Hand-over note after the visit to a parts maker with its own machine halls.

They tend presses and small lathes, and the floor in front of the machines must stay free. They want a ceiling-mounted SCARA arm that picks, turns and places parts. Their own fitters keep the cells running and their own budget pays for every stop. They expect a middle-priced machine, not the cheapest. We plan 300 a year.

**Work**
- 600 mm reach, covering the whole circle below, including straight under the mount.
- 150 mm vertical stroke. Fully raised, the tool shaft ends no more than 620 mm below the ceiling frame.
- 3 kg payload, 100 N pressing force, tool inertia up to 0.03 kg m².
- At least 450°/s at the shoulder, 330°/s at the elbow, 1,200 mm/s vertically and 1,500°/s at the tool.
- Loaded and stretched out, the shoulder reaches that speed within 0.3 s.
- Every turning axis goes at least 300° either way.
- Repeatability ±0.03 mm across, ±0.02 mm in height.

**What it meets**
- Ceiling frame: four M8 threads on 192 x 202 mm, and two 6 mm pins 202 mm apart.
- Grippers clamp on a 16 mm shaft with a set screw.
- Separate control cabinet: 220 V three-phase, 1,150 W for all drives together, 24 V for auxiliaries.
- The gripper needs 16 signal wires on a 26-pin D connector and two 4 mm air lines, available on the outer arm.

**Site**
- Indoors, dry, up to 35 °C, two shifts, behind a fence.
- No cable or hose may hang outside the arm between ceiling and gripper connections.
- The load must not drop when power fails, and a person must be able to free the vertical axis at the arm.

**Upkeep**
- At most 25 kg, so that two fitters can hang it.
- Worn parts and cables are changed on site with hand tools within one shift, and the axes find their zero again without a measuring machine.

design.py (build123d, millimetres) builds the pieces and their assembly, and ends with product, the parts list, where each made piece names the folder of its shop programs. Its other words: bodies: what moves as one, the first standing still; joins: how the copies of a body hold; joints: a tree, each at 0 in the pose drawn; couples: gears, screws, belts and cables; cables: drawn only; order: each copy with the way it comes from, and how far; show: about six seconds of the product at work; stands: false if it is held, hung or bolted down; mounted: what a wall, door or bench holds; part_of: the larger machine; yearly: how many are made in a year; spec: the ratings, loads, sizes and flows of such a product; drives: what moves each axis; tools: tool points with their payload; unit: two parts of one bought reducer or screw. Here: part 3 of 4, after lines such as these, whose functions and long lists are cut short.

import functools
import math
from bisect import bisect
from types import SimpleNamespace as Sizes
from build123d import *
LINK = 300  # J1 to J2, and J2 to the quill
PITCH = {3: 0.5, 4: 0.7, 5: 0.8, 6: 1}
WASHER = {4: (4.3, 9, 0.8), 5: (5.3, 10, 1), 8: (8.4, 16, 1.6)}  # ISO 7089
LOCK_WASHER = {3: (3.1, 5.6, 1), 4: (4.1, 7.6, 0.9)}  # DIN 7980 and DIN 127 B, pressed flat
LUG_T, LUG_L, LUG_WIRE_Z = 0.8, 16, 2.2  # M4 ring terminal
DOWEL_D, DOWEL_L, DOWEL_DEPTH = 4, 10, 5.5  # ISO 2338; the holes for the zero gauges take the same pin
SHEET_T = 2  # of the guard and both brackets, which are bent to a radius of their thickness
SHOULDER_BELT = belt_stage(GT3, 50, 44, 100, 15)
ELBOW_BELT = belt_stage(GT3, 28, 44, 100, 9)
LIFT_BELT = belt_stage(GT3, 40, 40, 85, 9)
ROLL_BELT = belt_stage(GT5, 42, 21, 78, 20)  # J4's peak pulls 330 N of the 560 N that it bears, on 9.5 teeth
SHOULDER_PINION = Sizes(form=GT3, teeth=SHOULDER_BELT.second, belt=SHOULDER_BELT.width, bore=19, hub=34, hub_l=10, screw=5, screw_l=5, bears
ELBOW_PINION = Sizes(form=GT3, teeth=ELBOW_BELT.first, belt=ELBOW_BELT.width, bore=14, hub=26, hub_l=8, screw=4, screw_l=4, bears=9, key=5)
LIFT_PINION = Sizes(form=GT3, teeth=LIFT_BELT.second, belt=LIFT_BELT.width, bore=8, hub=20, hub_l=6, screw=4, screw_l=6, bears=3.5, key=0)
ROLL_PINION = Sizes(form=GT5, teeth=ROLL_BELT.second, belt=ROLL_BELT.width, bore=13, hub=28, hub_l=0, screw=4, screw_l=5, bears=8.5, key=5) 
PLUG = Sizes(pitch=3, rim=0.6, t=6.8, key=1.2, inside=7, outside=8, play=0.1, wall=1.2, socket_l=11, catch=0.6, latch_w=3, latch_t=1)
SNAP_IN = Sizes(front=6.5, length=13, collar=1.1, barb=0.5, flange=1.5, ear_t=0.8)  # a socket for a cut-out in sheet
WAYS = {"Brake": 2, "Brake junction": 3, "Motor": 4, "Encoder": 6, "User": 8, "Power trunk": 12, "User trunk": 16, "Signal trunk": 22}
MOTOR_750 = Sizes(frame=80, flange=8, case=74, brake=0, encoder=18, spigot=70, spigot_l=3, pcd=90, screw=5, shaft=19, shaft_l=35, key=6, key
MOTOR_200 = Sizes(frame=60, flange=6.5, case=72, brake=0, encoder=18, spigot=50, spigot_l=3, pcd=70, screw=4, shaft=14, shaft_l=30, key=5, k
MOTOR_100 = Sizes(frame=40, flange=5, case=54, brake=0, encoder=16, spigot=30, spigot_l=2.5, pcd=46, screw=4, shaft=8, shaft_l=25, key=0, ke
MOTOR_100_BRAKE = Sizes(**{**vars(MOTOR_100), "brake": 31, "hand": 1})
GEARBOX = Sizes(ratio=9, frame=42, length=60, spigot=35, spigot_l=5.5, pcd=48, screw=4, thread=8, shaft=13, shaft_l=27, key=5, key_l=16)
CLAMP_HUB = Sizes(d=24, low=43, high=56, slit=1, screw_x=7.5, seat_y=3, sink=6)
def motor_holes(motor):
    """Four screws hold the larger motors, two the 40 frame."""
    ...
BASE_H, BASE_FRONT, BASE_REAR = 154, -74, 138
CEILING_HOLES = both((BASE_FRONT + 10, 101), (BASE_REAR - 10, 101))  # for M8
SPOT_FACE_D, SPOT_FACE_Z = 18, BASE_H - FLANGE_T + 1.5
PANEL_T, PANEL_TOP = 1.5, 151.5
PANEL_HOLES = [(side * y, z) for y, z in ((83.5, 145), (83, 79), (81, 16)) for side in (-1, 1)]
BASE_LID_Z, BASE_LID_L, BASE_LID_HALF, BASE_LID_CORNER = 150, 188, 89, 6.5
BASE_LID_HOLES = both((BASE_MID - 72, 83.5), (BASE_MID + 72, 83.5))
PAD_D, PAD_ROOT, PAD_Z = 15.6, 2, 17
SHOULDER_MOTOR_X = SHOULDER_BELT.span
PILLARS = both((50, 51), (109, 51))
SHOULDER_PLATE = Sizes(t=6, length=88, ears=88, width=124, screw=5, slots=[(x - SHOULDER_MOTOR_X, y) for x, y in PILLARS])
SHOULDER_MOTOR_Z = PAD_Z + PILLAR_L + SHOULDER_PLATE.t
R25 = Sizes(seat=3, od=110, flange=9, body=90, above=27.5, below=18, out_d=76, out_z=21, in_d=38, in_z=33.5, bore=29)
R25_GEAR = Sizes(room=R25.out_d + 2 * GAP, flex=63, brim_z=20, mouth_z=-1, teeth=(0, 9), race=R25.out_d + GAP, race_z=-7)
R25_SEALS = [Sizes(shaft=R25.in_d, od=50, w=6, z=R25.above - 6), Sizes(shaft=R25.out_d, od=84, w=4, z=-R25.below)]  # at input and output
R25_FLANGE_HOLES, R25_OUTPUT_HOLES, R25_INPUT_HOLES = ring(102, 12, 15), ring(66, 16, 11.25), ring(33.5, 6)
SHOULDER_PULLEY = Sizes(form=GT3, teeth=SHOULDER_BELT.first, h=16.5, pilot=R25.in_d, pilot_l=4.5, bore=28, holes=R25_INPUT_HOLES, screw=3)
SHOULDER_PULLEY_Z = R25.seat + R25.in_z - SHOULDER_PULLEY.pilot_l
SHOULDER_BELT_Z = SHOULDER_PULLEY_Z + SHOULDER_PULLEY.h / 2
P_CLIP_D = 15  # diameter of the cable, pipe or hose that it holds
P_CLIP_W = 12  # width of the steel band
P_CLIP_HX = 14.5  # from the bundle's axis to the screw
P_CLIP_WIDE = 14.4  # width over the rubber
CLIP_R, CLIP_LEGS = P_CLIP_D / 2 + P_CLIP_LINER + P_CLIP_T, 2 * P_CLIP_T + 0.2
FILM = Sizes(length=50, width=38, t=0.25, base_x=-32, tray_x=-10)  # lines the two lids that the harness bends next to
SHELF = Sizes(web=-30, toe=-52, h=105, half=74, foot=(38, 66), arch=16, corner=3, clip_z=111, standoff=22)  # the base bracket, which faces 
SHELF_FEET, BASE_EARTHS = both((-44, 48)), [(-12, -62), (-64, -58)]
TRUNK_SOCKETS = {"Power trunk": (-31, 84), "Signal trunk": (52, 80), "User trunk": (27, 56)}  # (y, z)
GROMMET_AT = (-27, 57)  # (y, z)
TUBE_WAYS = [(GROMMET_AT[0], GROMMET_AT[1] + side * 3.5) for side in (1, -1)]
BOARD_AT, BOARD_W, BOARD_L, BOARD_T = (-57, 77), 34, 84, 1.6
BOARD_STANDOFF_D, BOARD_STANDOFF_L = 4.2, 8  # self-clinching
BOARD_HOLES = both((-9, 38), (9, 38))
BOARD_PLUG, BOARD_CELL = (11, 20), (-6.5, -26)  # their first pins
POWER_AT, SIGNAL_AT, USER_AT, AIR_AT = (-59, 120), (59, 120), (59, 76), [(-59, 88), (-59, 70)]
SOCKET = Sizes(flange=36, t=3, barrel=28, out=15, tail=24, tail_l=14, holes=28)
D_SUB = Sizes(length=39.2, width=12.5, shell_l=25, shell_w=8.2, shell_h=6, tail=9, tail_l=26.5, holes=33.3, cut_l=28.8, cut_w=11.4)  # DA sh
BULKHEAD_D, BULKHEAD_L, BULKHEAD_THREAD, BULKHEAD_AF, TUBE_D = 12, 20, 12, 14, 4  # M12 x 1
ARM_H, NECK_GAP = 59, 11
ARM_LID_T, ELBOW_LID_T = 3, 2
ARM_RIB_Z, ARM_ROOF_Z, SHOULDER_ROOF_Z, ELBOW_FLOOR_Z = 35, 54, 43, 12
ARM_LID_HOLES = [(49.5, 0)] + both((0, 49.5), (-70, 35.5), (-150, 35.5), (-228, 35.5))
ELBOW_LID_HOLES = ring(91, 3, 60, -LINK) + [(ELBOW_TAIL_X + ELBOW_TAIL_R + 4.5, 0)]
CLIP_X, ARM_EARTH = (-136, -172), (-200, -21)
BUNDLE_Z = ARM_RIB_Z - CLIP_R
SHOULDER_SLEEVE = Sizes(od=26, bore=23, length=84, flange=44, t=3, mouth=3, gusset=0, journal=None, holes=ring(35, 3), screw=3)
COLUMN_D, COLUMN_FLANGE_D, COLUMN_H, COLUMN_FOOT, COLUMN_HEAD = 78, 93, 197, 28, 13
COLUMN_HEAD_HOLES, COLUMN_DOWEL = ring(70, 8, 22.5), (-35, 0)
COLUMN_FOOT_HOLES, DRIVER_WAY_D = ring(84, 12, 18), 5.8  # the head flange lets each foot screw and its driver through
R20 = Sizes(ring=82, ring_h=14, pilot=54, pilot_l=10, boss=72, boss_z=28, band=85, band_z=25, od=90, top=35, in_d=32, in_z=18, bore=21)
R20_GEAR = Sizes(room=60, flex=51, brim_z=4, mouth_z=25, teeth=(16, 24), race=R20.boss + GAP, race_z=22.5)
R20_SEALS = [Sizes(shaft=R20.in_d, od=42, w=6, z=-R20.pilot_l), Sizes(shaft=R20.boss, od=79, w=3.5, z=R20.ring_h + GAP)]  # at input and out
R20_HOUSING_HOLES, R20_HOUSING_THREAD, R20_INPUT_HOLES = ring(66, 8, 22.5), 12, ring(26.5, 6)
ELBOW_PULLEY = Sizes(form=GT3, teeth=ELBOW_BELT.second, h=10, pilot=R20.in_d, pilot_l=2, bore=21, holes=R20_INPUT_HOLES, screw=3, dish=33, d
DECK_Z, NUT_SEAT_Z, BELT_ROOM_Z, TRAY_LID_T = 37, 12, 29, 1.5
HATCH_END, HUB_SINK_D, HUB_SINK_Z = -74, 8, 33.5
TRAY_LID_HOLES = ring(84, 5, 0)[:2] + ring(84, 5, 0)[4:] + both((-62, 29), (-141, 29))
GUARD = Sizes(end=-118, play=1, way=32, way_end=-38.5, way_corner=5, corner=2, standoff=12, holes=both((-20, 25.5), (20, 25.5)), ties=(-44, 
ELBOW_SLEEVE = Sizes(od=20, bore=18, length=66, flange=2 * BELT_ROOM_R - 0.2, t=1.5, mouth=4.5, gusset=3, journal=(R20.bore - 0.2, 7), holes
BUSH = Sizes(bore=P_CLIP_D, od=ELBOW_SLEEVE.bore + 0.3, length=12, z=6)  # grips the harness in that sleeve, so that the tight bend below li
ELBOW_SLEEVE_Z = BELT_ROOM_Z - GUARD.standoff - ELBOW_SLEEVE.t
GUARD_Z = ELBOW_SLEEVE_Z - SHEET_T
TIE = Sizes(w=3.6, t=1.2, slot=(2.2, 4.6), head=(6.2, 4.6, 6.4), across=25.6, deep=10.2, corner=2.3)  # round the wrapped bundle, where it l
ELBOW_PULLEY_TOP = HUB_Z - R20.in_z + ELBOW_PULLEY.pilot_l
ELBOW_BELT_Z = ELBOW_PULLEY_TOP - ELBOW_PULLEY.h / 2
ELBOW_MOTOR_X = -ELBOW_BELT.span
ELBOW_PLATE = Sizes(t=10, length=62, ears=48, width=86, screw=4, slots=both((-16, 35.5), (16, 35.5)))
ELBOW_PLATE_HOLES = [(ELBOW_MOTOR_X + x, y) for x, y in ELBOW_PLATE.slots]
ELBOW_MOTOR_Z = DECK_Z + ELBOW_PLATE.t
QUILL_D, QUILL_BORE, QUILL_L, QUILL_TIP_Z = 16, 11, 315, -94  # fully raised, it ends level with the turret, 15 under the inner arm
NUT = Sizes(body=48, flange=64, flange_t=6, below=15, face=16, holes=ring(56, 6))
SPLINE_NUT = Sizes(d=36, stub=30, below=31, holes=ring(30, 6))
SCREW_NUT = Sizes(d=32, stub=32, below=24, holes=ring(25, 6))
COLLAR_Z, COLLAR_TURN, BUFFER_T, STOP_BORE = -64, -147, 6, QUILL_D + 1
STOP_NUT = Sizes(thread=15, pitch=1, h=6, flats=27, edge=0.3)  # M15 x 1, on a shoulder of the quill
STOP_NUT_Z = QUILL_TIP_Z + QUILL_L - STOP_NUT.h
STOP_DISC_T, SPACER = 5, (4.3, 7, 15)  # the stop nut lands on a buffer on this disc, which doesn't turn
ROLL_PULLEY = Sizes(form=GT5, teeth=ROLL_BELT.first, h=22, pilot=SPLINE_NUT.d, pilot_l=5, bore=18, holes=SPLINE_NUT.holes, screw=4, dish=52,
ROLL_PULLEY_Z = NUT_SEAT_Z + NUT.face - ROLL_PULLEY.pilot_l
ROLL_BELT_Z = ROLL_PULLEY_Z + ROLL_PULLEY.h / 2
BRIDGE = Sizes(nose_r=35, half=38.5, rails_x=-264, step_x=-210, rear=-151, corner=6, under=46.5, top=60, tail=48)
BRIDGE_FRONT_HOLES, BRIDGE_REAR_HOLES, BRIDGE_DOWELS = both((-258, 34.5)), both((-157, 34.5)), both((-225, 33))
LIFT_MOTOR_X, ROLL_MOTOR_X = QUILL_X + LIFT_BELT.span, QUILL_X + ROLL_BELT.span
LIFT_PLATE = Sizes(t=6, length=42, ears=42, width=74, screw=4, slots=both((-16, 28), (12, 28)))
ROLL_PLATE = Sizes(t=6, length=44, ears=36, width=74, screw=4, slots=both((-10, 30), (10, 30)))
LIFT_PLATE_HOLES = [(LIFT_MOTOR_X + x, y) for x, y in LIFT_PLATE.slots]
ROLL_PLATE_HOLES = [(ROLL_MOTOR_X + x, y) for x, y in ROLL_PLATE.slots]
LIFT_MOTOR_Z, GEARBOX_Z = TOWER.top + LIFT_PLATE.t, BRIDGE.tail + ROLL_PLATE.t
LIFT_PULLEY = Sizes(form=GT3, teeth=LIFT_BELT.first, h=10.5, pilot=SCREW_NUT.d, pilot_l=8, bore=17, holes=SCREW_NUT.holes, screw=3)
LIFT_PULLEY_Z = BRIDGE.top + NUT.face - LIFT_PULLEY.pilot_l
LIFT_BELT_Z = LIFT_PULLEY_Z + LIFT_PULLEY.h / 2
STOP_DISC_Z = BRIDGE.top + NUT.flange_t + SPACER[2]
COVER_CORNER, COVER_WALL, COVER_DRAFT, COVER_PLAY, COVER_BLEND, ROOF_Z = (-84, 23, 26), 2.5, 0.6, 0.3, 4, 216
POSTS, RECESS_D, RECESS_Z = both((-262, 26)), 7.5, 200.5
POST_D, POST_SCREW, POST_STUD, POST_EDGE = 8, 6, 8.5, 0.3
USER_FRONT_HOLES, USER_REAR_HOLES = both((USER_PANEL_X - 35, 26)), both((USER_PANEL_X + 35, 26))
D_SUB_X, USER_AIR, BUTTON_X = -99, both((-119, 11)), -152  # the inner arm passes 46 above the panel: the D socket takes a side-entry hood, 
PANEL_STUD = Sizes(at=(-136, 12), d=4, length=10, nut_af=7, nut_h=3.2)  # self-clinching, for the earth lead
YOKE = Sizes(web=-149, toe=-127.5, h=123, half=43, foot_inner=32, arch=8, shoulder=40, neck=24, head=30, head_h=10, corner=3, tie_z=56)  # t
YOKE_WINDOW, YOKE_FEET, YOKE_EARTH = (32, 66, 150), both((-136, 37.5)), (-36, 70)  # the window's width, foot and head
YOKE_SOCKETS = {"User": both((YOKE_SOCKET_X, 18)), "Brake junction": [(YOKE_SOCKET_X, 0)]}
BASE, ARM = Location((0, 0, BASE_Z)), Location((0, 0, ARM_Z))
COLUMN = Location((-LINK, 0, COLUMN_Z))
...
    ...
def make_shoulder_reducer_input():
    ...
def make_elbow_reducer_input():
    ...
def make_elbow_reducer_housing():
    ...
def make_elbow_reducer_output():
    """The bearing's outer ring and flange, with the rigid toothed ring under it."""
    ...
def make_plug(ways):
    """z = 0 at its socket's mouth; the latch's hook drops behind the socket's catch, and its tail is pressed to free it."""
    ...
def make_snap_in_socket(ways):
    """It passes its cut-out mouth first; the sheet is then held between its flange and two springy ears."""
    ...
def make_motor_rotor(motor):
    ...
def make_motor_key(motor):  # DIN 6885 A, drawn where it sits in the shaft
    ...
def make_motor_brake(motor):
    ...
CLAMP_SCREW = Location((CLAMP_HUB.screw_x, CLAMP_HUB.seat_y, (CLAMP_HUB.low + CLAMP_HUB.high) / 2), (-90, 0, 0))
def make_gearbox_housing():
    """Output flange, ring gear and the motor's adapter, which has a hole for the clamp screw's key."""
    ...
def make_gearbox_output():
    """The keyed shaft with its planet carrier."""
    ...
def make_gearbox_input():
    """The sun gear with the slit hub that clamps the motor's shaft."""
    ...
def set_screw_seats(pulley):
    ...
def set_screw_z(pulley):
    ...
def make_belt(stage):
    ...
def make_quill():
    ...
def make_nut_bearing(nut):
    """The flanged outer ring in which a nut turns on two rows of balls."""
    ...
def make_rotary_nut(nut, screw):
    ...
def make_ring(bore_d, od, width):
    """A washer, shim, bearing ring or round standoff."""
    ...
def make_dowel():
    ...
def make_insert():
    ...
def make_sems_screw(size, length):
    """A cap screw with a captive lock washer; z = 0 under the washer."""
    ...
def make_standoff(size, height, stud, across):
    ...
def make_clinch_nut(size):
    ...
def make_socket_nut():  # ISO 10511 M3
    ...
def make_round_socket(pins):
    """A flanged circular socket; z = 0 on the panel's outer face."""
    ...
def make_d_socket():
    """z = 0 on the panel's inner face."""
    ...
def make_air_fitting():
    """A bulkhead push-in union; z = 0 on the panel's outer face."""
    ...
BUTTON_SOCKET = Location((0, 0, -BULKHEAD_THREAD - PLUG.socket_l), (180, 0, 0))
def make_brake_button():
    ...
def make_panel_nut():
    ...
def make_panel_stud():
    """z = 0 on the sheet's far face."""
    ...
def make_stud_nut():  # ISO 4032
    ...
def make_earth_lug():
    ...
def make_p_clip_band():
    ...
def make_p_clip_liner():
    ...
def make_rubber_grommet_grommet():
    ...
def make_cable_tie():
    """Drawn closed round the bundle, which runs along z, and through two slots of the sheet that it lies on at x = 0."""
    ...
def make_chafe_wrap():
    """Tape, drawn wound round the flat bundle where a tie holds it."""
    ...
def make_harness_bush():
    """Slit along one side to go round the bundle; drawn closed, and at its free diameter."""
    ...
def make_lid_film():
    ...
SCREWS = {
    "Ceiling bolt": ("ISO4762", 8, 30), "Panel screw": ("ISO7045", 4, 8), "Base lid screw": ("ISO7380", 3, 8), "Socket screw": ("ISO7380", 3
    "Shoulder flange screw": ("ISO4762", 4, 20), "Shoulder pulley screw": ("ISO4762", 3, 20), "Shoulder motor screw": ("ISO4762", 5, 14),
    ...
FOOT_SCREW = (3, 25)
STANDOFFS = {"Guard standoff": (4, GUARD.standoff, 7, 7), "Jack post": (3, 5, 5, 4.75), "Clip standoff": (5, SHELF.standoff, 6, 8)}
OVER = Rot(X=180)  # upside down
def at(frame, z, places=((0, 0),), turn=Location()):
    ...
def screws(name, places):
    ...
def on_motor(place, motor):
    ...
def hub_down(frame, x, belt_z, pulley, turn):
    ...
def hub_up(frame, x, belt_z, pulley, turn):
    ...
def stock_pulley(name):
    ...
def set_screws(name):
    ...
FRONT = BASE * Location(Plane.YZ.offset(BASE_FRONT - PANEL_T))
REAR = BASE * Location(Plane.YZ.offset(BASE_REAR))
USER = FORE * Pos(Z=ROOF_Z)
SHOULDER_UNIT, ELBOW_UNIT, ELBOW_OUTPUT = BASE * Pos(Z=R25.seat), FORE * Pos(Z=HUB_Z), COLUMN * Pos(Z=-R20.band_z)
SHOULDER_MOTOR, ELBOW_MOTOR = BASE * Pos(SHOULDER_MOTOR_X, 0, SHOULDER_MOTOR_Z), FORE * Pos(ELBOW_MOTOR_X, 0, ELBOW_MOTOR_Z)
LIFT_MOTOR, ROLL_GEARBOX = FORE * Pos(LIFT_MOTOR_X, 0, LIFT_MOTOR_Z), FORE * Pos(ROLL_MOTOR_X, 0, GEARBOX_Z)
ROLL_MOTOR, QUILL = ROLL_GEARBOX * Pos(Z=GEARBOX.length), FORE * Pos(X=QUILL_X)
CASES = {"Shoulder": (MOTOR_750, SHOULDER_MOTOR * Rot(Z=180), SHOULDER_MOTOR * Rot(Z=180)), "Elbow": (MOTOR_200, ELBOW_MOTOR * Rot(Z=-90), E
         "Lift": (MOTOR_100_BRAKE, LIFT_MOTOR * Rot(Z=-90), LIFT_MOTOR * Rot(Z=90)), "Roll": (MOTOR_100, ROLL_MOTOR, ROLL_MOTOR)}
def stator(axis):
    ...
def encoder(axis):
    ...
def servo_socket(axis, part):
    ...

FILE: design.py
STOCK_PULLEYS = {
    "Shoulder pinion": (SHOULDER_PINION, hub_down(BASE, SHOULDER_MOTOR_X, SHOULDER_BELT_Z, SHOULDER_PINION, SHOULDER_BELT.phase)),
    "Elbow pinion": (ELBOW_PINION, hub_up(FORE, ELBOW_MOTOR_X, ELBOW_BELT_Z, ELBOW_PINION, 0)),
    "Roll pinion": (ROLL_PINION, hub_down(FORE, ROLL_MOTOR_X, ROLL_BELT_Z, ROLL_PINION, ROLL_BELT.phase)),
    "Lift pinion": (LIFT_PINION, hub_down(FORE, LIFT_MOTOR_X, LIFT_BELT_Z, LIFT_PINION, LIFT_BELT.phase)),
}
COLLAR = QUILL * Pos(Z=COLLAR_Z) * Rot(Z=COLLAR_TURN)
SHELF_FACE = BASE * Location(Plane((SHELF.web, 0, 0), (0, -1, 0), (-1, 0, 0)))  # seen from the front panel
YOKE_FACE = FORE * Location(Plane.YZ.offset(YOKE.web + SHEET_T))
CLIP_POST = SHELF_FACE * Pos(-P_CLIP_HX, SHELF.clip_z)
CLIPS = at(ARM, ARM_RIB_Z, [(x, 0) for x in CLIP_X], Rot(Z=90) * OVER) + [SHELF_FACE * Pos(0, SHELF.clip_z, SHELF.standoff) * Rot(Z=180)]
TIES = [FORE * Pos(YOKE.web + SHEET_T, 0, YOKE.tie_z), *at(FORE, GUARD_Z, [(x, 0) for x in GUARD.ties], Rot(Y=90))]
BOARD = SHELF_FACE * Pos(-BOARD_AT[0], BOARD_AT[1], BOARD_STANDOFF_L - SHEET_T)
# earth studs, on bare metal: two in the base, and one each in the inner arm, on the harness bracket and under the user panel; and how their lugs point
EARTH_STUDS = [*at(BASE, PAD_Z, BASE_EARTHS), ARM * Pos(*ARM_EARTH, ARM_RIB_Z) * OVER, YOKE_FACE * Pos(*YOKE_EARTH), USER * Pos(*PANEL_STUD.at) * OVER]
LUG_TURNS = [(0,), (90,), (22, -10), (0, 90), (90,)]
LUGS = [stud * Pos(Z=k * LUG_T) * Rot(Z=turn) for stud, turns in zip(EARTH_STUDS, LUG_TURNS) for k, turn in enumerate(turns)]
LOCK_SEATS = on_motor(ROLL_MOTOR, MOTOR_100) + on_motor(LIFT_MOTOR, MOTOR_100) + [stud * Pos(Z=len(turns) * LUG_T) for stud, turns in zip(EARTH_STUDS, LUG_TURNS)]
ON_LOCK_WASHERS = [seat * Pos(Z=LOCK_WASHER[4][2]) for seat in LOCK_SEATS]
WASHER_T = WASHER[4][2]
PLATE_SEATS = [*at(FORE, ELBOW_MOTOR_Z, ELBOW_PLATE_HOLES), *at(FORE, GEARBOX_Z, ROLL_PLATE_HOLES), *at(FORE, LIFT_MOTOR_Z, LIFT_PLATE_HOLES)]
ON_WASHERS = [seat * Pos(Z=WASHER_T) for seat in PLATE_SEATS]
AIR_PLACES = at(REAR, PANEL_T, AIR_AT) + at(USER, PANEL_T, USER_AIR)
BUTTON = USER * Pos(BUTTON_X, 0, PANEL_T)
D_SUB_PLACES = [REAR * Pos(*USER_AT), USER * Pos(X=D_SUB_X)]
YOKE_MOUTHS = {name: at(FORE, DECK_Z + YOKE.h - SHEET_T - SNAP_IN.front, places, OVER) for name, places in YOKE_SOCKETS.items()}
FILMS = [BASE * Pos(FILM.base_x, 0, BASE_LID_Z - FILM.t), FORE * Pos(FILM.tray_x, 0, TRAY_LID_T)]
# each kind of plug: the mouths that it goes into, and the copies that have them
MOUTHS = {
    **{name: [(SHELF_FACE * Pos(-y, z, SNAP_IN.front) * Rot(Z=180), f"{name} socket-1")] for name, (y, z) in TRUNK_SOCKETS.items()},
    "Motor": [(servo_socket(axis, "Motor"), f"{axis} stator-1") for axis in CASES],
    "Encoder": [(servo_socket(axis, "Encoder"), f"{axis} encoder-1") for axis in CASES],
    "Brake": [(servo_socket("Lift", "Brake"), "Lift brake-1"), (BUTTON * BUTTON_SOCKET, "Brake button-1")],
    "User": [(place, f"User lead socket-{k}") for k, place in enumerate(YOKE_MOUTHS["User"], 1)],
    "Brake junction": [(place, "Brake junction socket-1") for place in YOKE_MOUTHS["Brake junction"]],
}


def plugs(name):
    return [mouth * make_plug(WAYS[name]) for mouth, _ in MOUTHS[name]]


def snap_in_sockets(name):
    return [mouth * make_snap_in_socket(WAYS[name]) for mouth, _ in MOUTHS[name]]


if __name__ == "__main__":
    buffer, dowel, pillar, cover_post, panel_post = make_buffer(), make_dowel(), make_motor_pillar(), make_cover_post(), make_panel_post()
    washer_4, washer_5, washer_8, spacer, insert = make_ring(*WASHER[4]), make_ring(*WASHER[5]), make_ring(*WASHER[8]), make_ring(*SPACER), make_insert()
    foot_screw, lock_4, board_standoff, socket_nut = make_sems_screw(*FOOT_SCREW), make_ring(*LOCK_WASHER[4]), make_ring(3, BOARD_STANDOFF_D, BOARD_STANDOFF_L), make_socket_nut()
    band, liner, tape, film = make_p_clip_band(), make_p_clip_liner(), make_chafe_wrap(), make_lid_film()
    tie, lug, fitting, panel_nut, d_socket = make_cable_tie(), make_earth_lug(), make_air_fitting(), make_panel_nut(), make_d_socket()
    standoff = {name: make_standoff(*sizes) for name, sizes in STANDOFFS.items()}
    assembly = Compound(children=[
        BASE * make_base_housing(),  # Base housing-1
        *[place * washer_8 for place in at(BASE, SPOT_FACE_Z, CEILING_HOLES, OVER)],  # Ceiling washer
        *screws("Ceiling bolt", at(BASE, SPOT_FACE_Z - WASHER[8][2], CEILING_HOLES, OVER)),  # Ceiling bolt
        FRONT * make_front_panel(),  # Front panel-1
        REAR * make_connector_panel(),  # Connector panel-1
        *screws("Panel screw", at(FRONT, 0, PANEL_HOLES, OVER) + at(REAR, PANEL_T, PANEL_HOLES)),  # Panel screw
        BASE * Pos(Z=BASE_LID_Z) * make_base_lid(),  # Base lid-1
        *screws("Base lid screw", at(BASE, BASE_LID_Z + PANEL_T, BASE_LID_HOLES)),  # Base lid screw
        REAR * Pos(*POWER_AT, PANEL_T) * make_round_socket(20),  # Power socket-1
        REAR * Pos(*SIGNAL_AT, PANEL_T) * make_round_socket(24),  # Encoder socket-1
        *screws("Socket screw", at(REAR, PANEL_T + SOCKET.t, SOCKET_HOLES)),  # Socket screw
        *[place * socket_nut for place in at(REAR, 0, SOCKET_HOLES, OVER)],  # Socket nut
        *[place * d_socket for place in D_SUB_PLACES],  # User socket

        *[seat * standoff["Jack post"] for place in D_SUB_PLACES for seat in at(place, PANEL_T, d_sub_posts(0, 0))],  # Jack post
        *[place * fitting for place in AIR_PLACES],  # Air fitting
        BUTTON * make_brake_button(),  # Brake button-1
        *[place * Pos(Z=-PANEL_T) * panel_nut for place in AIR_PLACES + [BUTTON]],  # Panel nut
        BASE * Pos(Z=PAD_Z) * make_base_bracket(),  # Base bracket-1
        *screws("Base bracket screw", at(BASE, PAD_Z + SHEET_T, SHELF_FEET)),  # Base bracket screw
        CLIP_POST * Pos(Z=-SHEET_T) * OVER * make_clinch_nut(5),  # Clip nut-1
        CLIP_POST * standoff["Clip standoff"],  # Clip standoff-1
        SHELF_FACE * Pos(-GROMMET_AT[0], GROMMET_AT[1]) * make_rubber_grommet_grommet(),  # Grommet-1
        *snap_in_sockets("Power trunk"),  # Power trunk socket
        *snap_in_sockets("Signal trunk"),  # Signal trunk socket
        *snap_in_sockets("User trunk"),  # User trunk socket
        *[place * lug for place in LUGS],  # Earth lug
        *[seat * lock_4 for seat in LOCK_SEATS],  # Lock washer
        *screws("Earth screw", ON_LOCK_WASHERS[4:8]),  # Earth screw
        *[place * board_standoff for place in at(BOARD, -BOARD_STANDOFF_L, BOARD_HOLES)],  # Board standoff
        BOARD * make_battery_board(),  # Battery board-1
        *screws("Board screw", at(BOARD, BOARD_T, BOARD_HOLES)),  # Board screw
        # J1
        SHOULDER_UNIT * make_shoulder_reducer_housing(),  # Shoulder reducer housing-1
        SHOULDER_UNIT * make_shoulder_reducer_output(),  # Shoulder reducer output-1
        SHOULDER_UNIT * make_shoulder_reducer_input(),  # Shoulder wave generator-1
        SHOULDER_UNIT * make_flexspline(R25_GEAR),  # Shoulder flexspline-1
        SHOULDER_UNIT * make_crossed_rollers(R25_GEAR),  # Shoulder bearing rollers-1
        SHOULDER_UNIT * make_lip_seal(R25_SEALS[0]),  # Shoulder input seal-1
        SHOULDER_UNIT * make_lip_seal(R25_SEALS[1]),  # Shoulder output seal-1
        *screws("Shoulder flange screw", at(SHOULDER_UNIT, -R25.flange, R25_FLANGE_HOLES, OVER)),  # Shoulder flange screw
        BASE * Pos(Z=SHOULDER_PULLEY_Z) * make_shoulder_pulley(),  # Shoulder pulley-1
        *screws("Shoulder pulley screw", at(BASE, SHOULDER_PULLEY_Z + SHOULDER_PULLEY.h, SHOULDER_PULLEY.holes)),  # Shoulder pulley screw
        *[place * pillar for place in at(BASE, PAD_Z, PILLARS)],  # Motor pillar
        SHOULDER_MOTOR * Pos(Z=-SHOULDER_PLATE.t) * make_shoulder_motor_plate(),  # Shoulder motor plate-1
        *[place * washer_5 for place in at(BASE, SHOULDER_MOTOR_Z, PILLARS)],  # Pillar washer
        *screws("Pillar screw", at(BASE, SHOULDER_MOTOR_Z + WASHER[5][2], PILLARS)),  # Pillar screw
        stator("Shoulder"),  # Shoulder stator-1
        encoder("Shoulder"),  # Shoulder encoder-1
        SHOULDER_MOTOR * Rot(Z=SHOULDER_BELT.phase) * make_motor_rotor(MOTOR_750),  # Shoulder rotor-1
        SHOULDER_MOTOR * Rot(Z=SHOULDER_BELT.phase) * make_motor_key(MOTOR_750),  # Shoulder key-1
        *screws("Shoulder motor screw", on_motor(SHOULDER_MOTOR, MOTOR_750)),  # Shoulder motor screw
        stock_pulley("Shoulder pinion"),  # Shoulder pinion-1
        *set_screws("Shoulder pinion"),  # Shoulder pinion set screw
        BASE * Pos(Z=SHOULDER_BELT_Z) * make_belt(SHOULDER_BELT),  # Shoulder belt-1
        # inner arm and column
        ARM * make_inner_arm(),  # Inner arm-1
        *screws("Shoulder output screw", at(ARM, SHOULDER_ROOF_Z, R25_OUTPUT_HOLES, OVER)),  # Shoulder output screw
        ARM * Pos(Z=SHOULDER_ROOF_Z - SHOULDER_SLEEVE.t) * make_shoulder_sleeve(),  # Shoulder sleeve-1
        *screws("Shoulder sleeve screw", at(ARM, SHOULDER_ROOF_Z - SHOULDER_SLEEVE.t, SHOULDER_SLEEVE.holes, OVER)),  # Shoulder sleeve screw
        *[place * band for place in CLIPS],  # Cable clip
        *[place * liner for place in CLIPS],  # Clip lining
        *screws("Clip screw", [place * Pos(P_CLIP_HX, 0, CLIP_LEGS) for place in CLIPS]),  # Clip screw
        ARM * make_arm_lid(),  # Arm lid-1
        *screws("Arm lid screw", at(ARM, 0, ARM_LID_HOLES, OVER)),  # Arm lid screw
        ARM * Pos(Z=ARM_H - ELBOW_LID_T) * make_elbow_lid(),  # Elbow lid-1
        *screws("Elbow lid screw", at(ARM, ARM_H, ELBOW_LID_HOLES)),  # Elbow lid screw
        COLUMN * make_column(),  # Column-1
        *[place * dowel for place in at(COLUMN, COLUMN_H - DOWEL_DEPTH, [COLUMN_DOWEL]) + at(FORE, DECK_Z - DOWEL_DEPTH + 0.5, BRIDGE_DOWELS)],  # Dowel
        *screws("Column head screw", at(ARM, ELBOW_FLOOR_Z, COLUMN_SEAT_HOLES)),  # Column head screw
        *[place * foot_screw for place in at(COLUMN, COLUMN_FOOT, COLUMN_FOOT_HOLES)],  # Column foot screw
        # J2
        ELBOW_OUTPUT * make_elbow_reducer_output(),  # Elbow reducer output-1
        ELBOW_UNIT * make_elbow_reducer_housing(),  # Elbow reducer housing-1
        ELBOW_UNIT * Rot(Z=ELBOW_BELT.phase) * OVER * make_elbow_reducer_input(),  # Elbow wave generator-1
        ELBOW_UNIT * make_flexspline(R20_GEAR),  # Elbow flexspline-1
        ELBOW_UNIT * make_crossed_rollers(R20_GEAR),  # Elbow bearing rollers-1
        ELBOW_UNIT * make_lip_seal(R20_SEALS[0]),  # Elbow input seal-1
        ELBOW_OUTPUT * make_lip_seal(R20_SEALS[1]),  # Elbow output seal-1
        FORE * Pos(Z=ELBOW_SLEEVE_Z) * make_elbow_sleeve(),  # Elbow sleeve-1
        *screws("Hub screw", at(FORE, HUB_SINK_Z, R20_HOUSING_HOLES, OVER)),  # Hub screw
        (place := FORE * Pos(Z=ELBOW_PULLEY_TOP) * Rot(Z=ELBOW_BELT.phase) * OVER) * make_elbow_pulley(),  # Elbow pulley-1
        *screws("Elbow pulley screw", at(place, ELBOW_PULLEY.dish_z, ELBOW_PULLEY.holes)),  # Elbow pulley screw
        ELBOW_MOTOR * Pos(Z=-ELBOW_PLATE.t) * make_elbow_motor_plate(),  # Elbow motor plate-1
        *[seat * washer_4 for seat in PLATE_SEATS],  # Plate washer
        *screws("Elbow plate screw", ON_WASHERS[:4]),  # Elbow plate screw
        stator("Elbow"),  # Elbow stator-1
        encoder("Elbow"),  # Elbow encoder-1
        ELBOW_MOTOR * make_motor_rotor(MOTOR_200),  # Elbow rotor-1
        ELBOW_MOTOR * make_motor_key(MOTOR_200),  # Elbow key-1
        *screws("Elbow motor screw", on_motor(ELBOW_MOTOR, MOTOR_200)),  # Elbow motor screw
        stock_pulley("Elbow pinion"),  # Elbow pinion-1
        *set_screws("Elbow pinion"),  # Elbow pinion set screw
        FORE * Pos(ELBOW_MOTOR_X, 0, ELBOW_BELT_Z) * make_belt(ELBOW_BELT),  # Elbow belt-1
        *[place * standoff["Guard standoff"] for place in at(FORE, BELT_ROOM_Z, GUARD.holes, OVER)],  # Guard standoff
        FORE * Pos(Z=GUARD_Z) * make_belt_guard(),  # Belt guard-1
        *screws("Guard screw", at(FORE, GUARD_Z, GUARD.holes, OVER)),  # Guard screw
        # outer arm
        FORE * make_tray(),  # Tray-1
        FORE * make_tray_lid(),  # Tray lid-1
        *screws("Tray lid screw", at(FORE, 0, TRAY_LID_HOLES, OVER)),  # Tray lid screw
        FORE * make_nut_bracket(),  # Nut bracket-1
        *screws("Bracket screw", at(FORE, BRIDGE.top, BRIDGE_FRONT_HOLES)),  # Bracket screw
        *screws("Bracket tail screw", at(FORE, BRIDGE.tail, BRIDGE_REAR_HOLES)),  # Bracket tail screw
        # J4
        QUILL * Pos(Z=NUT_SEAT_Z) * make_nut_bearing(SPLINE_NUT),  # Spline nut bearing-1
        QUILL * Pos(Z=NUT_SEAT_Z) * make_rotary_nut(SPLINE_NUT, ROLL_PULLEY.screw),  # Spline nut-1
        *screws("Nut flange screw", at(QUILL, NUT_SEAT_Z + NUT.flange_t, NUT.holes)),  # Nut flange screw
        QUILL * Pos(Z=ROLL_PULLEY_Z) * make_roll_pulley(),  # Roll pulley-1
        *screws("Roll pulley screw", at(QUILL, ROLL_PULLEY_Z + ROLL_PULLEY.dish_z, ROLL_PULLEY.holes)),  # Roll pulley screw
        QUILL * Pos(Z=ROLL_BELT_Z) * make_belt(ROLL_BELT),  # Roll belt-1
        ROLL_GEARBOX * Pos(Z=-ROLL_PLATE.t) * make_roll_motor_plate(),  # Roll motor plate-1
        *screws("Small plate screw", ON_WASHERS[4:]),  # Small plate screw
        ROLL_GEARBOX * make_gearbox_housing(),  # Gearbox housing-1
        ROLL_GEARBOX * Rot(Z=ROLL_BELT.phase) * make_gearbox_output(),  # Gearbox output-1
        ROLL_GEARBOX * Rot(Z=ROLL_BELT.phase) * make_motor_key(GEARBOX),  # Gearbox key-1
        ROLL_GEARBOX * make_gearbox_input(),  # Gearbox input-1
        *screws("Gearbox clamp screw", [ROLL_GEARBOX * CLAMP_SCREW]),  # Gearbox clamp screw
        *screws("Gearbox screw", at(ROLL_GEARBOX, -ROLL_PLATE.t, motor_holes(GEARBOX), OVER)),  # Gearbox screw
        *screws("Small motor screw", ON_LOCK_WASHERS[:4]),  # Small motor screw
        stator("Roll"),  # Roll stator-1
        encoder("Roll"),  # Roll encoder-1
        ROLL_MOTOR * make_motor_rotor(MOTOR_100),  # Roll rotor-1
        stock_pulley("Roll pinion"),  # Roll pinion-1
        *set_screws("Roll pinion"),  # Roll pinion set screw
        # J3
        QUILL * Pos(Z=QUILL_TIP_Z) * make_quill(),  # Quill-1
        QUILL * Pos(Z=BRIDGE.top) * make_nut_bearing(SCREW_NUT),  # Screw nut bearing-1
        QUILL * Pos(Z=BRIDGE.top) * make_rotary_nut(SCREW_NUT, LIFT_PULLEY.screw),  # Screw nut-1
        QUILL * Pos(Z=LIFT_PULLEY_Z) * make_lift_pulley(),  # Lift pulley-1
        *screws("Lift pulley screw", at(QUILL, LIFT_PULLEY_Z + LIFT_PULLEY.h, LIFT_PULLEY.holes)),  # Lift pulley screw
        QUILL * Pos(Z=LIFT_BELT_Z) * make_belt(LIFT_BELT),  # Lift belt-1
        LIFT_MOTOR * Pos(Z=-LIFT_PLATE.t) * make_lift_motor_plate(),  # Lift motor plate-1
        stator("Lift"),  # Lift stator-1
        CASES["Lift"][2] * make_motor_brake(MOTOR_100_BRAKE),  # Lift brake-1
        encoder("Lift"),  # Lift encoder-1
        LIFT_MOTOR * Rot(Z=LIFT_BELT.phase) * make_motor_rotor(MOTOR_100_BRAKE),  # Lift rotor-1
        stock_pulley("Lift pinion"),  # Lift pinion-1
        *set_screws("Lift pinion"),  # Lift pinion set screw
        COLLAR * make_stop_collar(),  # Stop collar-1
        *screws("Collar screw", [COLLAR * COLLAR_SCREW]),  # Collar screw
        QUILL * Pos(Z=STOP_NUT_Z) * make_stop_nut(),  # Stop nut-1
        *[place * spacer for place in at(QUILL, BRIDGE.top + NUT.flange_t, NUT.holes)],  # Spacer
        QUILL * Pos(Z=STOP_DISC_Z) * make_stop_disc(),  # Stop disc-1
        *screws("Stop disc screw", at(QUILL, STOP_DISC_Z + STOP_DISC_T, NUT.holes)),  # Stop disc screw
        *[QUILL * Pos(Z=z) * buffer for z in (NUT_SEAT_Z - SPLINE_NUT.below - BUFFER_T, STOP_DISC_Z + STOP_DISC_T)],  # Buffer
        # cover
        FORE * Pos(Z=DECK_Z) * make_harness_bracket(),  # Harness bracket-1
        *screws("Harness bracket screw", at(FORE, DECK_Z + SHEET_T, YOKE_FEET)),  # Harness bracket screw
        *snap_in_sockets("User"),  # User lead socket
        *snap_in_sockets("Brake junction"),  # Brake junction socket
        EARTH_STUDS[3] * Pos(Z=-SHEET_T) * OVER * make_clinch_nut(4),  # Earth nut-1
        *[place * cover_post for place in at(FORE, BRIDGE.top, POSTS)],  # Cover post
        *[place * panel_post for place in at(FORE, BRIDGE.tail, USER_FRONT_HOLES)],  # Panel post
        FORE * make_cover(),  # Cover-1
        *[place * insert for place in at(USER, 0, USER_REAR_HOLES)],  # Insert
        *screws("Cover screw", at(FORE, RECESS_Z, POSTS)),  # Cover screw
        USER * make_user_panel(),  # User panel-1
        *screws("Insert screw", at(USER, PANEL_T, USER_REAR_HOLES)),  # Insert screw
        *screws("User panel screw", at(USER, PANEL_T, USER_FRONT_HOLES)),  # User panel screw
        EARTH_STUDS[4] * Pos(Z=-PANEL_T) * make_panel_stud(),  # Panel stud-1
        ON_LOCK_WASHERS[8] * make_stud_nut(),  # Stud nut-1
        # the harness
        FORE * Pos(Z=ELBOW_SLEEVE_Z + BUSH.z) * make_harness_bush(),  # Harness bush-1
        *[place * tape for place in TIES],  # Chafe wrap
        *[place * tie for place in TIES],  # Cable tie
        *[place * film for place in FILMS],  # Lid film
        *plugs("Power trunk"),  # Power trunk plug
        *plugs("Signal trunk"),  # Signal trunk plug
        *plugs("User trunk"),  # User trunk plug
        *plugs("Motor"),  # Motor plug
        *plugs("Encoder"),  # Encoder plug
        *plugs("Brake"),  # Brake plug
        *plugs("Brake junction"),  # Brake junction plug
        *plugs("User"),  # User plug
    ])


# ================================================================ the harness
def point(frame, *xyz):
    return [round(v, 2) for v in (frame * Pos(*xyz)).position]


def way(frame, *xyz):
    return [round(v, 4) for v in ((frame * Pos(*xyz)).position - frame.position).normalized()]


X, Y, Z, NX, NZ = (1, 0, 0), (0, 1, 0), (0, 0, 1), (-1, 0, 0), (0, 0, -1)
FRAMES = {"base": BASE, "inner arm": ARM, "outer arm": FORE}
COLOURS = {"Motor": "orange plastic", "Encoder": "white plastic", "Brake": "black plastic", "User": "grey plastic", "Air": "blue plastic", "Earth": "yellow plastic", "Battery": "red plastic"}
CROOK_Z, WIDE_BEND, TIGHT_BEND, OUTER_LANE = 140, 22, 15.5, 35.5
CROOK_X, RUN_Z, RISER_X = SHELF.web - SHELF.standoff - CLIP_R, GUARD_Z - TIE.deep / 2, YOKE.web + SHEET_T + TIE.deep / 2
LEAD_D = {"Motor": 4.2, "Encoder": 3.4, "Brake": 3, "User": 4, "Earth": 2.4, "Air": TUBE_D}  # over their jackets
BRANCH_D, PIGTAIL_D = 2.6, 7  # the two-core leads from the brake's junction, and the fixed cables in the base
# service loops: the room over the elbow motor, and the two bays beside the shoulder motor
LOOP = Sizes(front=-111, rear=-68, low=142, middle=151, high=179, top=194, air_y=8, earth_y=-33)
BAY = Sizes(front=-2, rear=99, floor=26, deck=66, top=144, inner=45.5, middle=57, outer=69)


def line(kind, round_at, flat_at, spread):
    """One lead of the harness: its place in the round bundle, its place in the flat one under the belt guard."""
    return Sizes(kind=kind, d=LEAD_D[kind], round=round_at, flat=flat_at, spread=spread)


ELBOW_POWER, ELBOW_SIGNAL = line("Motor", (4.6, -3.1), (2.2, -6.8), 19), line("Encoder", (2.3, 5.5), (2.6, 10.3), 17)
LIFT_POWER, LIFT_SIGNAL = line("Motor", (-0.6, -5.5), (-0.6, -9.9), 15), line("Encoder", (-1.1, 5.8), (-0.8, 10.3), 13)
ROLL_POWER, ROLL_SIGNAL = line("Motor", (-4.3, -3.4), (-2.2, -5.2), 13), line("Encoder", (-4.3, 4), (-2.6, 6.8), 13)
BRAKE_LEAD, EARTH_LEAD = line("Brake", (6.1, 0.3), (2.6, 3.1), 22), line("Earth", (2.7, -5.8), (2.7, -10.8), 19)
USER_LEADS = [line("User", (-5.6, 0.5), (-2.3, -0.8), 10), line("User", (-1.2, 2.1), (-1, 3.4), 15)]
AIR_TUBES = [line("Air", (0.6, -1.5), (1.7, -1.2), 18), line("Air", (2.9, 1.8), (2.3, 6.6), 18)]


def on(body, *places):
    """Corners of a cable's way on one link: x, y, z, and the bend's radius where it is over three diameters."""
    return [(body, (FRAMES[body] * Pos(*place[:3])).position, place[3:]) for place in places]


def cable(kind, d, corners):
    """Straights from corner to corner, joined by arcs."""
    headings = [(b[1] - a[1]).normalized() for a, b in zip(corners, corners[1:])]
    points = [(*corners[0][:2], headings[0])]
    for (body, place, radius), before, after in zip(corners[1:], headings, headings[1:]):
        reach = max((3 * d, *radius)) * math.tan(math.radians(before.get_angle(after)) / 2)
        points += [(body, place - before * reach, before), (body, place + after * reach, after)] if reach > 0.5 else [(body, place, after)]
    points.append((*corners[-1][:2], headings[-1]))
    return {"d": d, "finish": COLOURS[kind], "through": [[body, [round(v, 2) for v in place], [round(v, 4) for v in heading]] for body, place, heading in points]}


def local(body, place):
    return tuple((FRAMES[body].inverse() * place).position)


def plug_end(body, name, k=0, shift=(0, 0)):
    """Where a lead leaves a plug."""
    return local(body, MOUTHS[name][k][0] * Pos(*shift, PLUG.outside))


def socket_back(body, name, k=0):
    return local(body, MOUTHS[name][k][0] * Pos(Z=-SNAP_IN.length))


def lug_end(body, k):
    return local(body, LUGS[k] * Pos(LUG_L, 0, LUG_WIRE_Z))


def through_shoulder(lead, y, z):
    """Into the bundle at a height z, up through the base's clip, over the crook, down J1 and into the inner arm's first clip."""
    u, v = lead.round
    return (on("base", (CROOK_X + u, y, z), (CROOK_X + u, v, z), (CROOK_X + u, v, CROOK_Z - u, WIDE_BEND - u), (-u, v, CROOK_Z - u, WIDE_BEND - u))
            + on("inner arm", (-u, v, BUNDLE_Z + u, WIDE_BEND - u), (CLIP_X[0], v, BUNDLE_Z + u)))


def through_elbow(lead):
    """From the second clip down the column to the bush in J2's sleeve; from there, lying still, along under the belt guard and up to the harness bracket's tie."""
    (u, v), (flat_u, flat_v) = lead.round, lead.flat
    return (on("inner arm", (CLIP_X[1], v, BUNDLE_Z + u), (-LINK - u, v, BUNDLE_Z + u, WIDE_BEND + u), (-LINK - u, v, -WIDE_BEND))
            + on("outer arm", (-u, v, ELBOW_SLEEVE_Z + ELBOW_SLEEVE.length + WIDE_BEND), (-u, v, RUN_Z + flat_u, 3 * LEAD_D["Motor"]), (-lead.spread, flat_v, RUN_Z + flat_u),
                 (RISER_X + flat_u, flat_v, RUN_Z + flat_u, TIGHT_BEND - flat_u)))


def riser(lead, z):
    return RISER_X + lead.flat[0], lead.flat[1], z


def trunk(lead, start, *tail):
    """A lead from its corners in the base, through both joints, to its corners under the cover."""
    return cable(lead.kind, lead.d, on("base", *start) + through_shoulder(lead, *start[-1][1:]) + through_elbow(lead) + on("outer arm", *tail))


def from_trunk_plug(name, row):
    return [plug_end("base", name, shift=(0, row))]


def to_elbow(lead):
    x, y, z = end = plug_end("outer arm", lead.kind, 1)
    return riser(lead, 90), (RISER_X + 3, y, z), end


def to_lift(lead):
    """Out past the bracket and the panel's post, and forward beside the roll motor."""
    x, y, z = end = plug_end("outer arm", lead.kind, 2)
    lane, low, bend_x = math.copysign(OUTER_LANE, y), 84, -172
    return riser(lead, low), (RISER_X + lead.flat[0], lane, low), (bend_x, lane, low), (bend_x - 30, y, z), end


def to_roll(lead):
    """Through the bracket's window."""
    x, y, z = end = plug_end("outer arm", lead.kind, 3)
    lane = y + math.copysign(3 * lead.d + 0.5, y)
    return riser(lead, 88), (x - 3, lane, 130), (x - 3, lane, z), end


def to_user_socket(lead, k):
    """Out in front of the air tubes."""
    x, y, z = end = plug_end("outer arm", "User", k)
    return riser(lead, 98), (RISER_X - 3, lead.flat[1] + y / 6, 108), (RISER_X - 3, 0.8 * y, 122), (x, y, z - 6), end


def to_junction(lead):
    x, y, z = end = plug_end("outer arm", "Brake junction")
    return riser(lead, z - 18), (x, y, z - 4), end


def from_air_fitting(k):
    """A service loop up the bay, and down to the grommet."""
    (y, z), (hole_y, hole_z), inset = AIR_AT[k], TUBE_WAYS[k], k * (TUBE_D + 1)
    rear, front, top = BAY.rear - 12 - inset, BAY.front - 12 + inset, BAY.top - inset
    return [(BASE_REAR + PANEL_T - BULKHEAD_L, y, z), (rear, y, z), (rear, -BAY.middle, top), (front, -BAY.middle, top), (front, -BAY.middle, hole_z), (front, hole_y, hole_z)]


def to_air_fitting(lead, place):
    """A service loop back over the elbow motor, and forward again to the user panel."""
    x, y = place
    lane, bend = math.copysign(LOOP.air_y, y), (LOOP.high - LOOP.low) / 2 - 1
    return (riser(lead, 112), (RISER_X + lead.flat[0], lane, 126), (RISER_X + lead.flat[0], lane, LOOP.low), (LOOP.rear, lane, LOOP.low, bend), (LOOP.rear, y, LOOP.high, bend),
            (x, y, LOOP.high, bend), (x, y, ROOF_Z + PANEL_T - BULKHEAD_L))


def pin(socket, y, z):
    """A place on a round socket's back."""
    return BASE_REAR - SOCKET.tail_l, socket[0] + y, socket[1] + z


def low_pigtail(kind, name, end):
    """The fixed cable from a socket on the base bracket to the rear panel, with a service loop down beside the pillars."""
    x, y, z = start = socket_back("base", name)
    lane = math.copysign(BAY.outer, y)
    out = [(BAY.front, lane, z - PIGTAIL_D - 2)] if abs(lane - y) > 4 * PIGTAIL_D else []
    return cable(kind, PIGTAIL_D, on("base", start, (BAY.front, y, z), *out, (BAY.front, lane, BAY.floor), (BAY.rear, lane, BAY.floor), (BAY.rear, lane, end[2]), end))


def high_pigtail(kind, name, end):
    """The same, with its loop up under the lid."""
    x, y, z = start = socket_back("base", name)
    rear = BAY.rear - 12
    return cable(kind, PIGTAIL_D, on("base", start, (BAY.front, y, z), (BAY.front, BAY.middle, BAY.top), (rear, BAY.middle, BAY.top), (rear, *end[1:]), end))


def shoulder_lead(kind, d, end):
    """From J1's servo to the rear panel, with a service loop down to the motor's plate."""
    x, y, z = start = plug_end("base", kind)
    lane = math.copysign(BAY.inner, y)
    return cable(kind, d, on("base", start, (x, lane, z), (x - 22, lane, BAY.deck), (BAY.rear + 4, lane, BAY.deck), (BAY.rear + 4, *end[1:]), end))


def user_pigtail(k):
    """From the harness bracket to the D socket, with a service loop beside the air tube's."""
    x, y, z = start = socket_back("outer arm", "User", k)
    arch, row = z + 3 * LEAD_D["User"], y / 3
    return cable("User", LEAD_D["User"], on("outer arm", start, (x, y, arch), (LOOP.front, y, arch), (LOOP.front, y, LOOP.middle), (LOOP.rear, y, LOOP.middle), (LOOP.rear, y, LOOP.top),
                                            (D_SUB_X, row, LOOP.top), (D_SUB_X, row, ROOF_Z - D_SUB.tail)))


def brake_branches():
    """From the junction: forward to the brake's coil, and by a service loop to the button."""
    (x, y, z), coil, button = socket_back("outer arm", "Brake junction"), plug_end("outer arm", "Brake"), plug_end("outer arm", "Brake", 1)
    bend, apart = 3 * BRANCH_D + 0.2, BRANCH_D / 2 + 0.1
    arch, rear, high = z + bend, LOOP.rear - 20, button[2] - bend
    ways = [[(x - apart, y, z), (x - apart, y, arch), (YOKE.web + SHEET_T, OUTER_LANE, arch), (coil[0] + 25, OUTER_LANE, arch), (coil[0] + 8, *coil[1:]), coil],
            [(x + apart, y, z), (x + apart, y, arch), (LOOP.front, y, arch), (LOOP.front, y, LOOP.middle), (rear, y, LOOP.middle), (rear, y, high), (*button[:2], high), button]]
    return [cable("Brake", BRANCH_D, on("outer arm", *corners)) for corners in ways]


def battery_lead():
    """Over the base bracket and across behind it, and by a service loop to the encoder socket."""
    (x, y, z), end, behind = local("base", BOARD * Pos(*BOARD_PLUG, BOARD_T)), pin(SIGNAL_AT, 6, 3), SHELF.web + 10
    top, front, rear = PAD_Z + SHELF.h + 5, BAY.front + 16, BAY.rear - 24
    return cable("Battery", 2, on("base", (x, y, z), (x - 14, y, z), (x - 14, y, top), (behind, y, top), (behind, y + 20, SHELF.clip_z), (behind, BAY.outer, SHELF.clip_z),
                                  (front, BAY.outer, SHELF.clip_z), (front, BAY.outer, BAY.deck - 10), (rear, BAY.outer, BAY.deck - 10), (rear, BAY.outer, end[2]), end))


def earth_leads():
    """From the power socket to the casting, and from there to the inner arm, the harness bracket and the user panel; those to the panels have service loops."""
    feed, base, arm_in, arm_out, yoke_in, yoke_out, panel = [lug_end(body, k) for k, body in enumerate(["base"] * 2 + ["inner arm"] * 2 + ["outer arm"] * 3)]
    (u, v), start, bend, top = EARTH_LEAD.round, pin(POWER_AT, -6, 3), 3 * EARTH_LEAD.d + 0.3, SHELF.clip_z - 14
    near, far, z = CLIP_X[0] - P_CLIP_WIDE / 2 - bend, CLIP_X[1] + P_CLIP_WIDE / 2 + bend, BUNDLE_Z + u  # it leaves the bundle between the two clips
    rear, back = start[0] - 2 * bend, LOOP.rear - 8
    ways = [on("base", start, (rear, *start[1:]), (rear, -BAY.outer, BAY.top), (feed[0] + bend, -BAY.outer, BAY.top), (feed[0] + bend, *feed[1:]), feed),
            on("base", base, (base[0], base[1] + bend, base[2])) + through_shoulder(EARTH_LEAD, base[1] + bend, top) + on("inner arm", (near, v, z), (near, *arm_in[1:]), arm_in),
            on("inner arm", arm_out, (far, v - 2 * bend, arm_out[2]), (far, v, z)) + through_elbow(EARTH_LEAD) + on("outer arm", riser(EARTH_LEAD, yoke_in[2]), yoke_in),
            on("outer arm", yoke_out, (*yoke_out[:2], LOOP.low), (back, LOOP.earth_y, LOOP.low), (back, LOOP.earth_y, LOOP.top - 8), (panel[0], LOOP.earth_y, LOOP.top - 8),
               (panel[0], panel[1] - bend, panel[2]), panel)]
    return [cable("Earth", EARTH_LEAD.d, corners) for corners in ways]

CABLES = [
    shoulder_lead("Motor", 6, pin(POWER_AT, 4, 2)), shoulder_lead("Encoder", 5.5, pin(SIGNAL_AT, -4, 3)),
    low_pigtail("Motor", "Power trunk", pin(POWER_AT, -3, -6)), low_pigtail("Encoder", "Signal trunk", pin(SIGNAL_AT, 3, -6)), high_pigtail("User", "User trunk", (BASE_REAR - D_SUB.tail, *USER_AT)),
    trunk(ELBOW_POWER, from_trunk_plug("Power trunk", 0), *to_elbow(ELBOW_POWER)),
    trunk(ELBOW_SIGNAL, from_trunk_plug("Signal trunk", 4), *to_elbow(ELBOW_SIGNAL)),
    trunk(LIFT_POWER, from_trunk_plug("Power trunk", -6), *to_lift(LIFT_POWER)),
    trunk(LIFT_SIGNAL, from_trunk_plug("Signal trunk", -5), *to_lift(LIFT_SIGNAL)),
    trunk(BRAKE_LEAD, from_trunk_plug("Signal trunk", -13), *to_junction(BRAKE_LEAD)),
    trunk(ROLL_POWER, from_trunk_plug("Power trunk", 6), *to_roll(ROLL_POWER)),
    trunk(ROLL_SIGNAL, from_trunk_plug("Signal trunk", 12), *to_roll(ROLL_SIGNAL)),
    *[trunk(lead, from_trunk_plug("User trunk", row), *to_user_socket(lead, k)) for k, (lead, row) in enumerate(zip(USER_LEADS, (-5, 5)))],
    *[trunk(tube, from_air_fitting(k), *to_air_fitting(tube, place)) for k, (tube, place) in enumerate(zip(AIR_TUBES, USER_AIR))],
    user_pigtail(0), user_pigtail(1), *brake_branches(), battery_lead(), *earth_leads(),
]


# ================================================================ the product
def copies(name, count, first=1):
    return [f"{name}-{k}" for k in range(first, first + count)]


def one(*names):
    return [f"{name}-1" for name in names]


def made(material, finish, **more):
    return {"material": material, "finish": finish, **more}


def bought(name, material, finish, grams, **more):
    return {"bought": name, "material": material, "finish": finish, "grams": grams, **more}


def thread(size, start, end, male=False, pitch=None):
    return {"male": male, "d": size, "pitch": pitch or PITCH[size], "from": list(start), "to": list(end)}


def threads(size, places, start, end):
    return [thread(size, (x, y, start), (x, y, end)) for x, y in places]


SERVOS = {  # catalogue name, and grams of stator, rotor and encoder
    "Shoulder": ("AC servo motor 750 W 220 V, 80 frame, 2.39 N m, 5000 rpm, multi-turn absolute encoder", 1650, 600, 150),
    "Elbow": ("AC servo motor 200 W 220 V, 60 frame, 0.64 N m, 5000 rpm, multi-turn absolute encoder", 620, 240, 90),
    "Lift": ("AC servo motor 100 W 220 V, 40 frame, 0.32 N m, 5000 rpm, 24 V power-off brake, multi-turn absolute encoder", 290, 120, 50),
    "Roll": ("AC servo motor 100 W 220 V, 40 frame, 0.32 N m, 5000 rpm, multi-turn absolute encoder", 290, 110, 50),
}
PULLEY_GRAMS = {"Shoulder pinion": 65, "Elbow pinion": 20, "Lift pinion": 40, "Roll pinion": 42}
BELTS = {"Shoulder belt": SHOULDER_BELT, "Elbow belt": ELBOW_BELT, "Lift belt": LIFT_BELT, "Roll belt": ROLL_BELT}
PLANETARY = f"precision planetary gearbox, {GEARBOX.frame} frame, {GEARBOX.ratio} to 1, 14 N m, backlash under 3 arcmin, keyed output, clamp hub for an 8 mm shaft"
UNIT_25 = "strain wave reducer, hollow high-torque unit 25 with crossed roller bearing, 51 to 1, 51 N m, bore 29"
UNIT_20 = "strain wave reducer, hollow high-torque unit 20 with crossed roller bearing and output flange 90, 51 to 1, 33 N m, bore 21"
BALL_SCREW = f"ball screw spline shaft 16 x 16, hollow, {QUILL_L} long, ends machined to order, with rotary screw nut"
BALL_SPLINE = "rotary ball spline nut 16 in a flanged two-row bearing"
P_CLIP = f"P-clip {P_CLIP_D} mm, band {P_CLIP_W} wide, rubber-lined steel, M5"
SILVER = "#85868a paint"

PIECES = {
    "Base housing": made("aluminium A356", SILVER), "Inner arm": made("aluminium 6061-T6", SILVER), "Column": made("aluminium 6061-T6", SILVER), "Tray": made("aluminium 6061-T6", SILVER),
    **{name: made("stainless steel 304", "stainless steel") for name in ("Front panel", "Connector panel", "Belt guard")}, "User panel": made("stainless steel 304", "#55585a paint"),
    **{name: made("aluminium 5052-H32", "aluminium") for name in ("Base lid", "Arm lid", "Elbow lid", "Tray lid")},
    **{name: made("mild steel S235", "zinc steel") for name in ("Shoulder motor plate", "Stop disc")},
    **{name: made("aluminium 6061-T6", "aluminium") for name in ("Elbow motor plate", "Lift motor plate", "Roll motor plate")},
    **{name: made("steel DC01", "zinc steel") for name in ("Base bracket", "Harness bracket")},
    **{name: made("free-cutting steel 11SMnPb30", "zinc steel") for name in ("Motor pillar", "Cover post", "Panel post", "Stop nut")},
    **{name: made("aluminium 6061-T6", "aluminium") for name in ("Shoulder pulley", "Elbow pulley", "Roll pulley", "Lift pulley", "Nut bracket")},
    **{name: made("acetal (POM)", "white plastic") for name in ("Shoulder sleeve", "Elbow sleeve")},
    "Stop collar": made("stainless steel 303", "stainless steel"), "Buffer": made("rubber NBR", "black rubber"),
    "Cover": made("ABS V0", "white plastic"), "Battery board": made("FR4", "green plastic"),
}
for name, entry in PIECES.items():
    entry["folder"] = name.lower().replace(" ", "_")
PIECES["Cover post"]["threads"] = PIECES["Panel post"]["threads"] = [thread(POST_SCREW, (0, 0, 0), (0, 0, -POST_STUD), True)]
PIECES["Nut bracket"]["threads"] = threads(POST_SCREW, POSTS, BRIDGE.top, DECK_Z) + threads(POST_SCREW, USER_FRONT_HOLES, BRIDGE.tail, DECK_Z)
PIECES["Stop nut"]["threads"] = [thread(STOP_NUT.thread, (0, 0, 0), (0, 0, STOP_NUT.h), pitch=STOP_NUT.pitch)]
PIECES |= {name: {"bought": f"{standard} M{size}x{length}", "finish": "stainless steel" if standard != "ISO4762" else "black steel"} for name, (standard, size, length) in SCREWS.items()}
PIECES["Ceiling bolt"]["hosted"] = True
PIECES["Shoulder flange screw"]["bought"] += ", class 12.9, zinc flake to ISO 10683"  # they carry the hanging arms, and plating would embrittle them
PIECES["Shoulder flange screw"]["finish"] = "zinc steel"
for axis, (name, *grams) in SERVOS.items():
    looks = {"stator": ("steel", "black paint"), "rotor": ("steel", "bright steel"), "encoder": ("PBT-GF30", "black plastic")}
    PIECES |= {f"{axis} {part}": bought(name, *look, mass) for (part, look), mass in zip(looks.items(), grams)}
for name, (pulley, _) in STOCK_PULLEYS.items():
    sold = f"timing pulley {pulley.form.pitch}GT, {pulley.teeth} teeth, for a belt {pulley.belt} wide, bore {pulley.bore} with two tapped holes" + (" and a keyway" if pulley.key else "")
    seats, z = [(math.cos(math.radians(turn)), math.sin(math.radians(turn)), start) for turn, start in set_screw_seats(pulley)], set_screw_z(pulley)
    PIECES[name] = bought(sold, "aluminium 6061", "aluminium", PULLEY_GRAMS[name], threads=[
        thread(pulley.screw, (u * start, v * start, z), (u * pulley.hub / 2, v * pulley.hub / 2, z)) for u, v, start in seats])
    PIECES[f"{name} set screw"] = {"bought": f"ISO4026 M{pulley.screw}x{pulley.screw_l}", "finish": "black steel"}
for name, stage in BELTS.items():
    pitch = stage.form.pitch
    PIECES[name] = bought(f"timing belt {pitch}GT, glass cord, {stage.width} wide, endless, {stage.teeth * pitch} long", "rubber", "black rubber",
                          round(stage.width * stage.teeth * pitch ** 2 * 0.00075, 1), flexible=True)
for name, ways in WAYS.items():
    PIECES[f"{name} plug"] = bought(f"latching keyed plug, 3 mm pitch, {ways} ways, 600 V 8 A", "PA6", "black plastic", round(0.4 + 0.15 * ways, 1))
for name, kind in {**{f"{name} socket": name for name in (*TRUNK_SOCKETS, "Brake junction")}, "User lead socket": "User"}.items():
    PIECES[name] = bought(f"snap-in panel socket, 3 mm pitch, {WAYS[kind]} ways, 600 V 8 A", "PA6", "black plastic", round(0.7 + 0.15 * WAYS[kind], 1))
for name, (size, height, stud, across) in STANDOFFS.items():
    PIECES[name] = bought(f"hexagon standoff M{size} x {height}, male-female, {across} across flats, steel", "steel", "zinc steel", round(across ** 2 * height * 0.0055, 1),
                          threads=[thread(size, (0, 0, 0), (0, 0, -stud), True), thread(size, (0, 0, height), (0, 0, height - min(height - 1, 10)))])
PIECES |= {
    "Lift brake": bought(SERVOS["Lift"][0], "steel", "dark grey paint", 200),
    "Shoulder key": bought("parallel key DIN 6885 A 6 x 6 x 22", "steel", "bright steel", 6), "Elbow key": bought("parallel key DIN 6885 A 5 x 5 x 20", "steel", "bright steel", 4),
    "Gearbox key": bought("parallel key DIN 6885 A 5 x 5 x 16", "steel", "bright steel", 3),
    "Gearbox housing": bought(PLANETARY, "alloy steel", "blackened steel", 340, threads=threads(GEARBOX.screw, motor_holes(GEARBOX), 0, GEARBOX.thread)
                              + threads(MOTOR_100.screw, motor_holes(MOTOR_100), GEARBOX.length, GEARBOX.length - GEARBOX.thread)),
    "Gearbox output": bought(PLANETARY, "alloy steel", "bright steel", 150),
    "Gearbox input": bought(PLANETARY, "alloy steel", "bright steel", 50, threads=[thread(3, point(CLAMP_SCREW, 0, 0, -CLAMP_HUB.seat_y - CLAMP_HUB.slit / 2), point(CLAMP_SCREW, 0, 0, -CLAMP_HUB.d / 2))]),
    "Shoulder reducer housing": bought(UNIT_25, "alloy steel", "blackened steel", 940),
    "Shoulder reducer output": bought(UNIT_25, "bearing steel", "bright steel", 590, threads=threads(4, R25_OUTPUT_HOLES, -R25.out_z, 9 - R25.out_z)),
    "Shoulder wave generator": bought(UNIT_25, "alloy steel", "bright steel", 310, threads=threads(3, R25_INPUT_HOLES, R25.in_z, R25.in_z - 10)),
    "Elbow reducer housing": bought(UNIT_20, "alloy steel", "blackened steel", 540, threads=threads(4, R20_HOUSING_HOLES, 0, R20_HOUSING_THREAD)),
    "Elbow reducer output": bought(UNIT_20, "bearing steel", "blackened steel", 520, threads=threads(3, COLUMN_FOOT_HOLES, R20.top, R20.top - 9)),
    "Elbow wave generator": bought(UNIT_20, "alloy steel", "bright steel", 220, threads=threads(3, R20_INPUT_HOLES, R20.in_z, R20.in_z - 10)),
    "Shoulder flexspline": bought(UNIT_25, "alloy steel", "bright steel", 36), "Elbow flexspline": bought(UNIT_20, "alloy steel", "bright steel", 25),
    "Shoulder bearing rollers": bought(UNIT_25, "bearing steel", "bright steel", 30), "Elbow bearing rollers": bought(UNIT_20, "bearing steel", "bright steel", 28),
    "Shoulder input seal": bought(UNIT_25, "rubber NBR", "black rubber", 3.5), "Shoulder output seal": bought(UNIT_25, "rubber NBR", "black rubber", 3.5),
    "Elbow input seal": bought(UNIT_20, "rubber NBR", "black rubber", 2.5), "Elbow output seal": bought(UNIT_20, "rubber NBR", "black rubber", 2.5),
    "Quill": bought(BALL_SCREW, "bearing steel", "blackened steel", 240, threads=[thread(STOP_NUT.thread, (0, 0, QUILL_L - STOP_NUT.h), (0, 0, QUILL_L), True, STOP_NUT.pitch)]),
    "Screw nut": bought(BALL_SCREW, "bearing steel", "bright steel", 180, threads=threads(LIFT_PULLEY.screw, SCREW_NUT.holes, NUT.face, NUT.face - 9)),
    "Screw nut bearing": bought(BALL_SCREW, "bearing steel", "bright steel", 200),
    "Spline nut": bought(BALL_SPLINE, "bearing steel", "blackened steel", 190, threads=threads(ROLL_PULLEY.screw, SPLINE_NUT.holes, NUT.face, NUT.face - 9)),
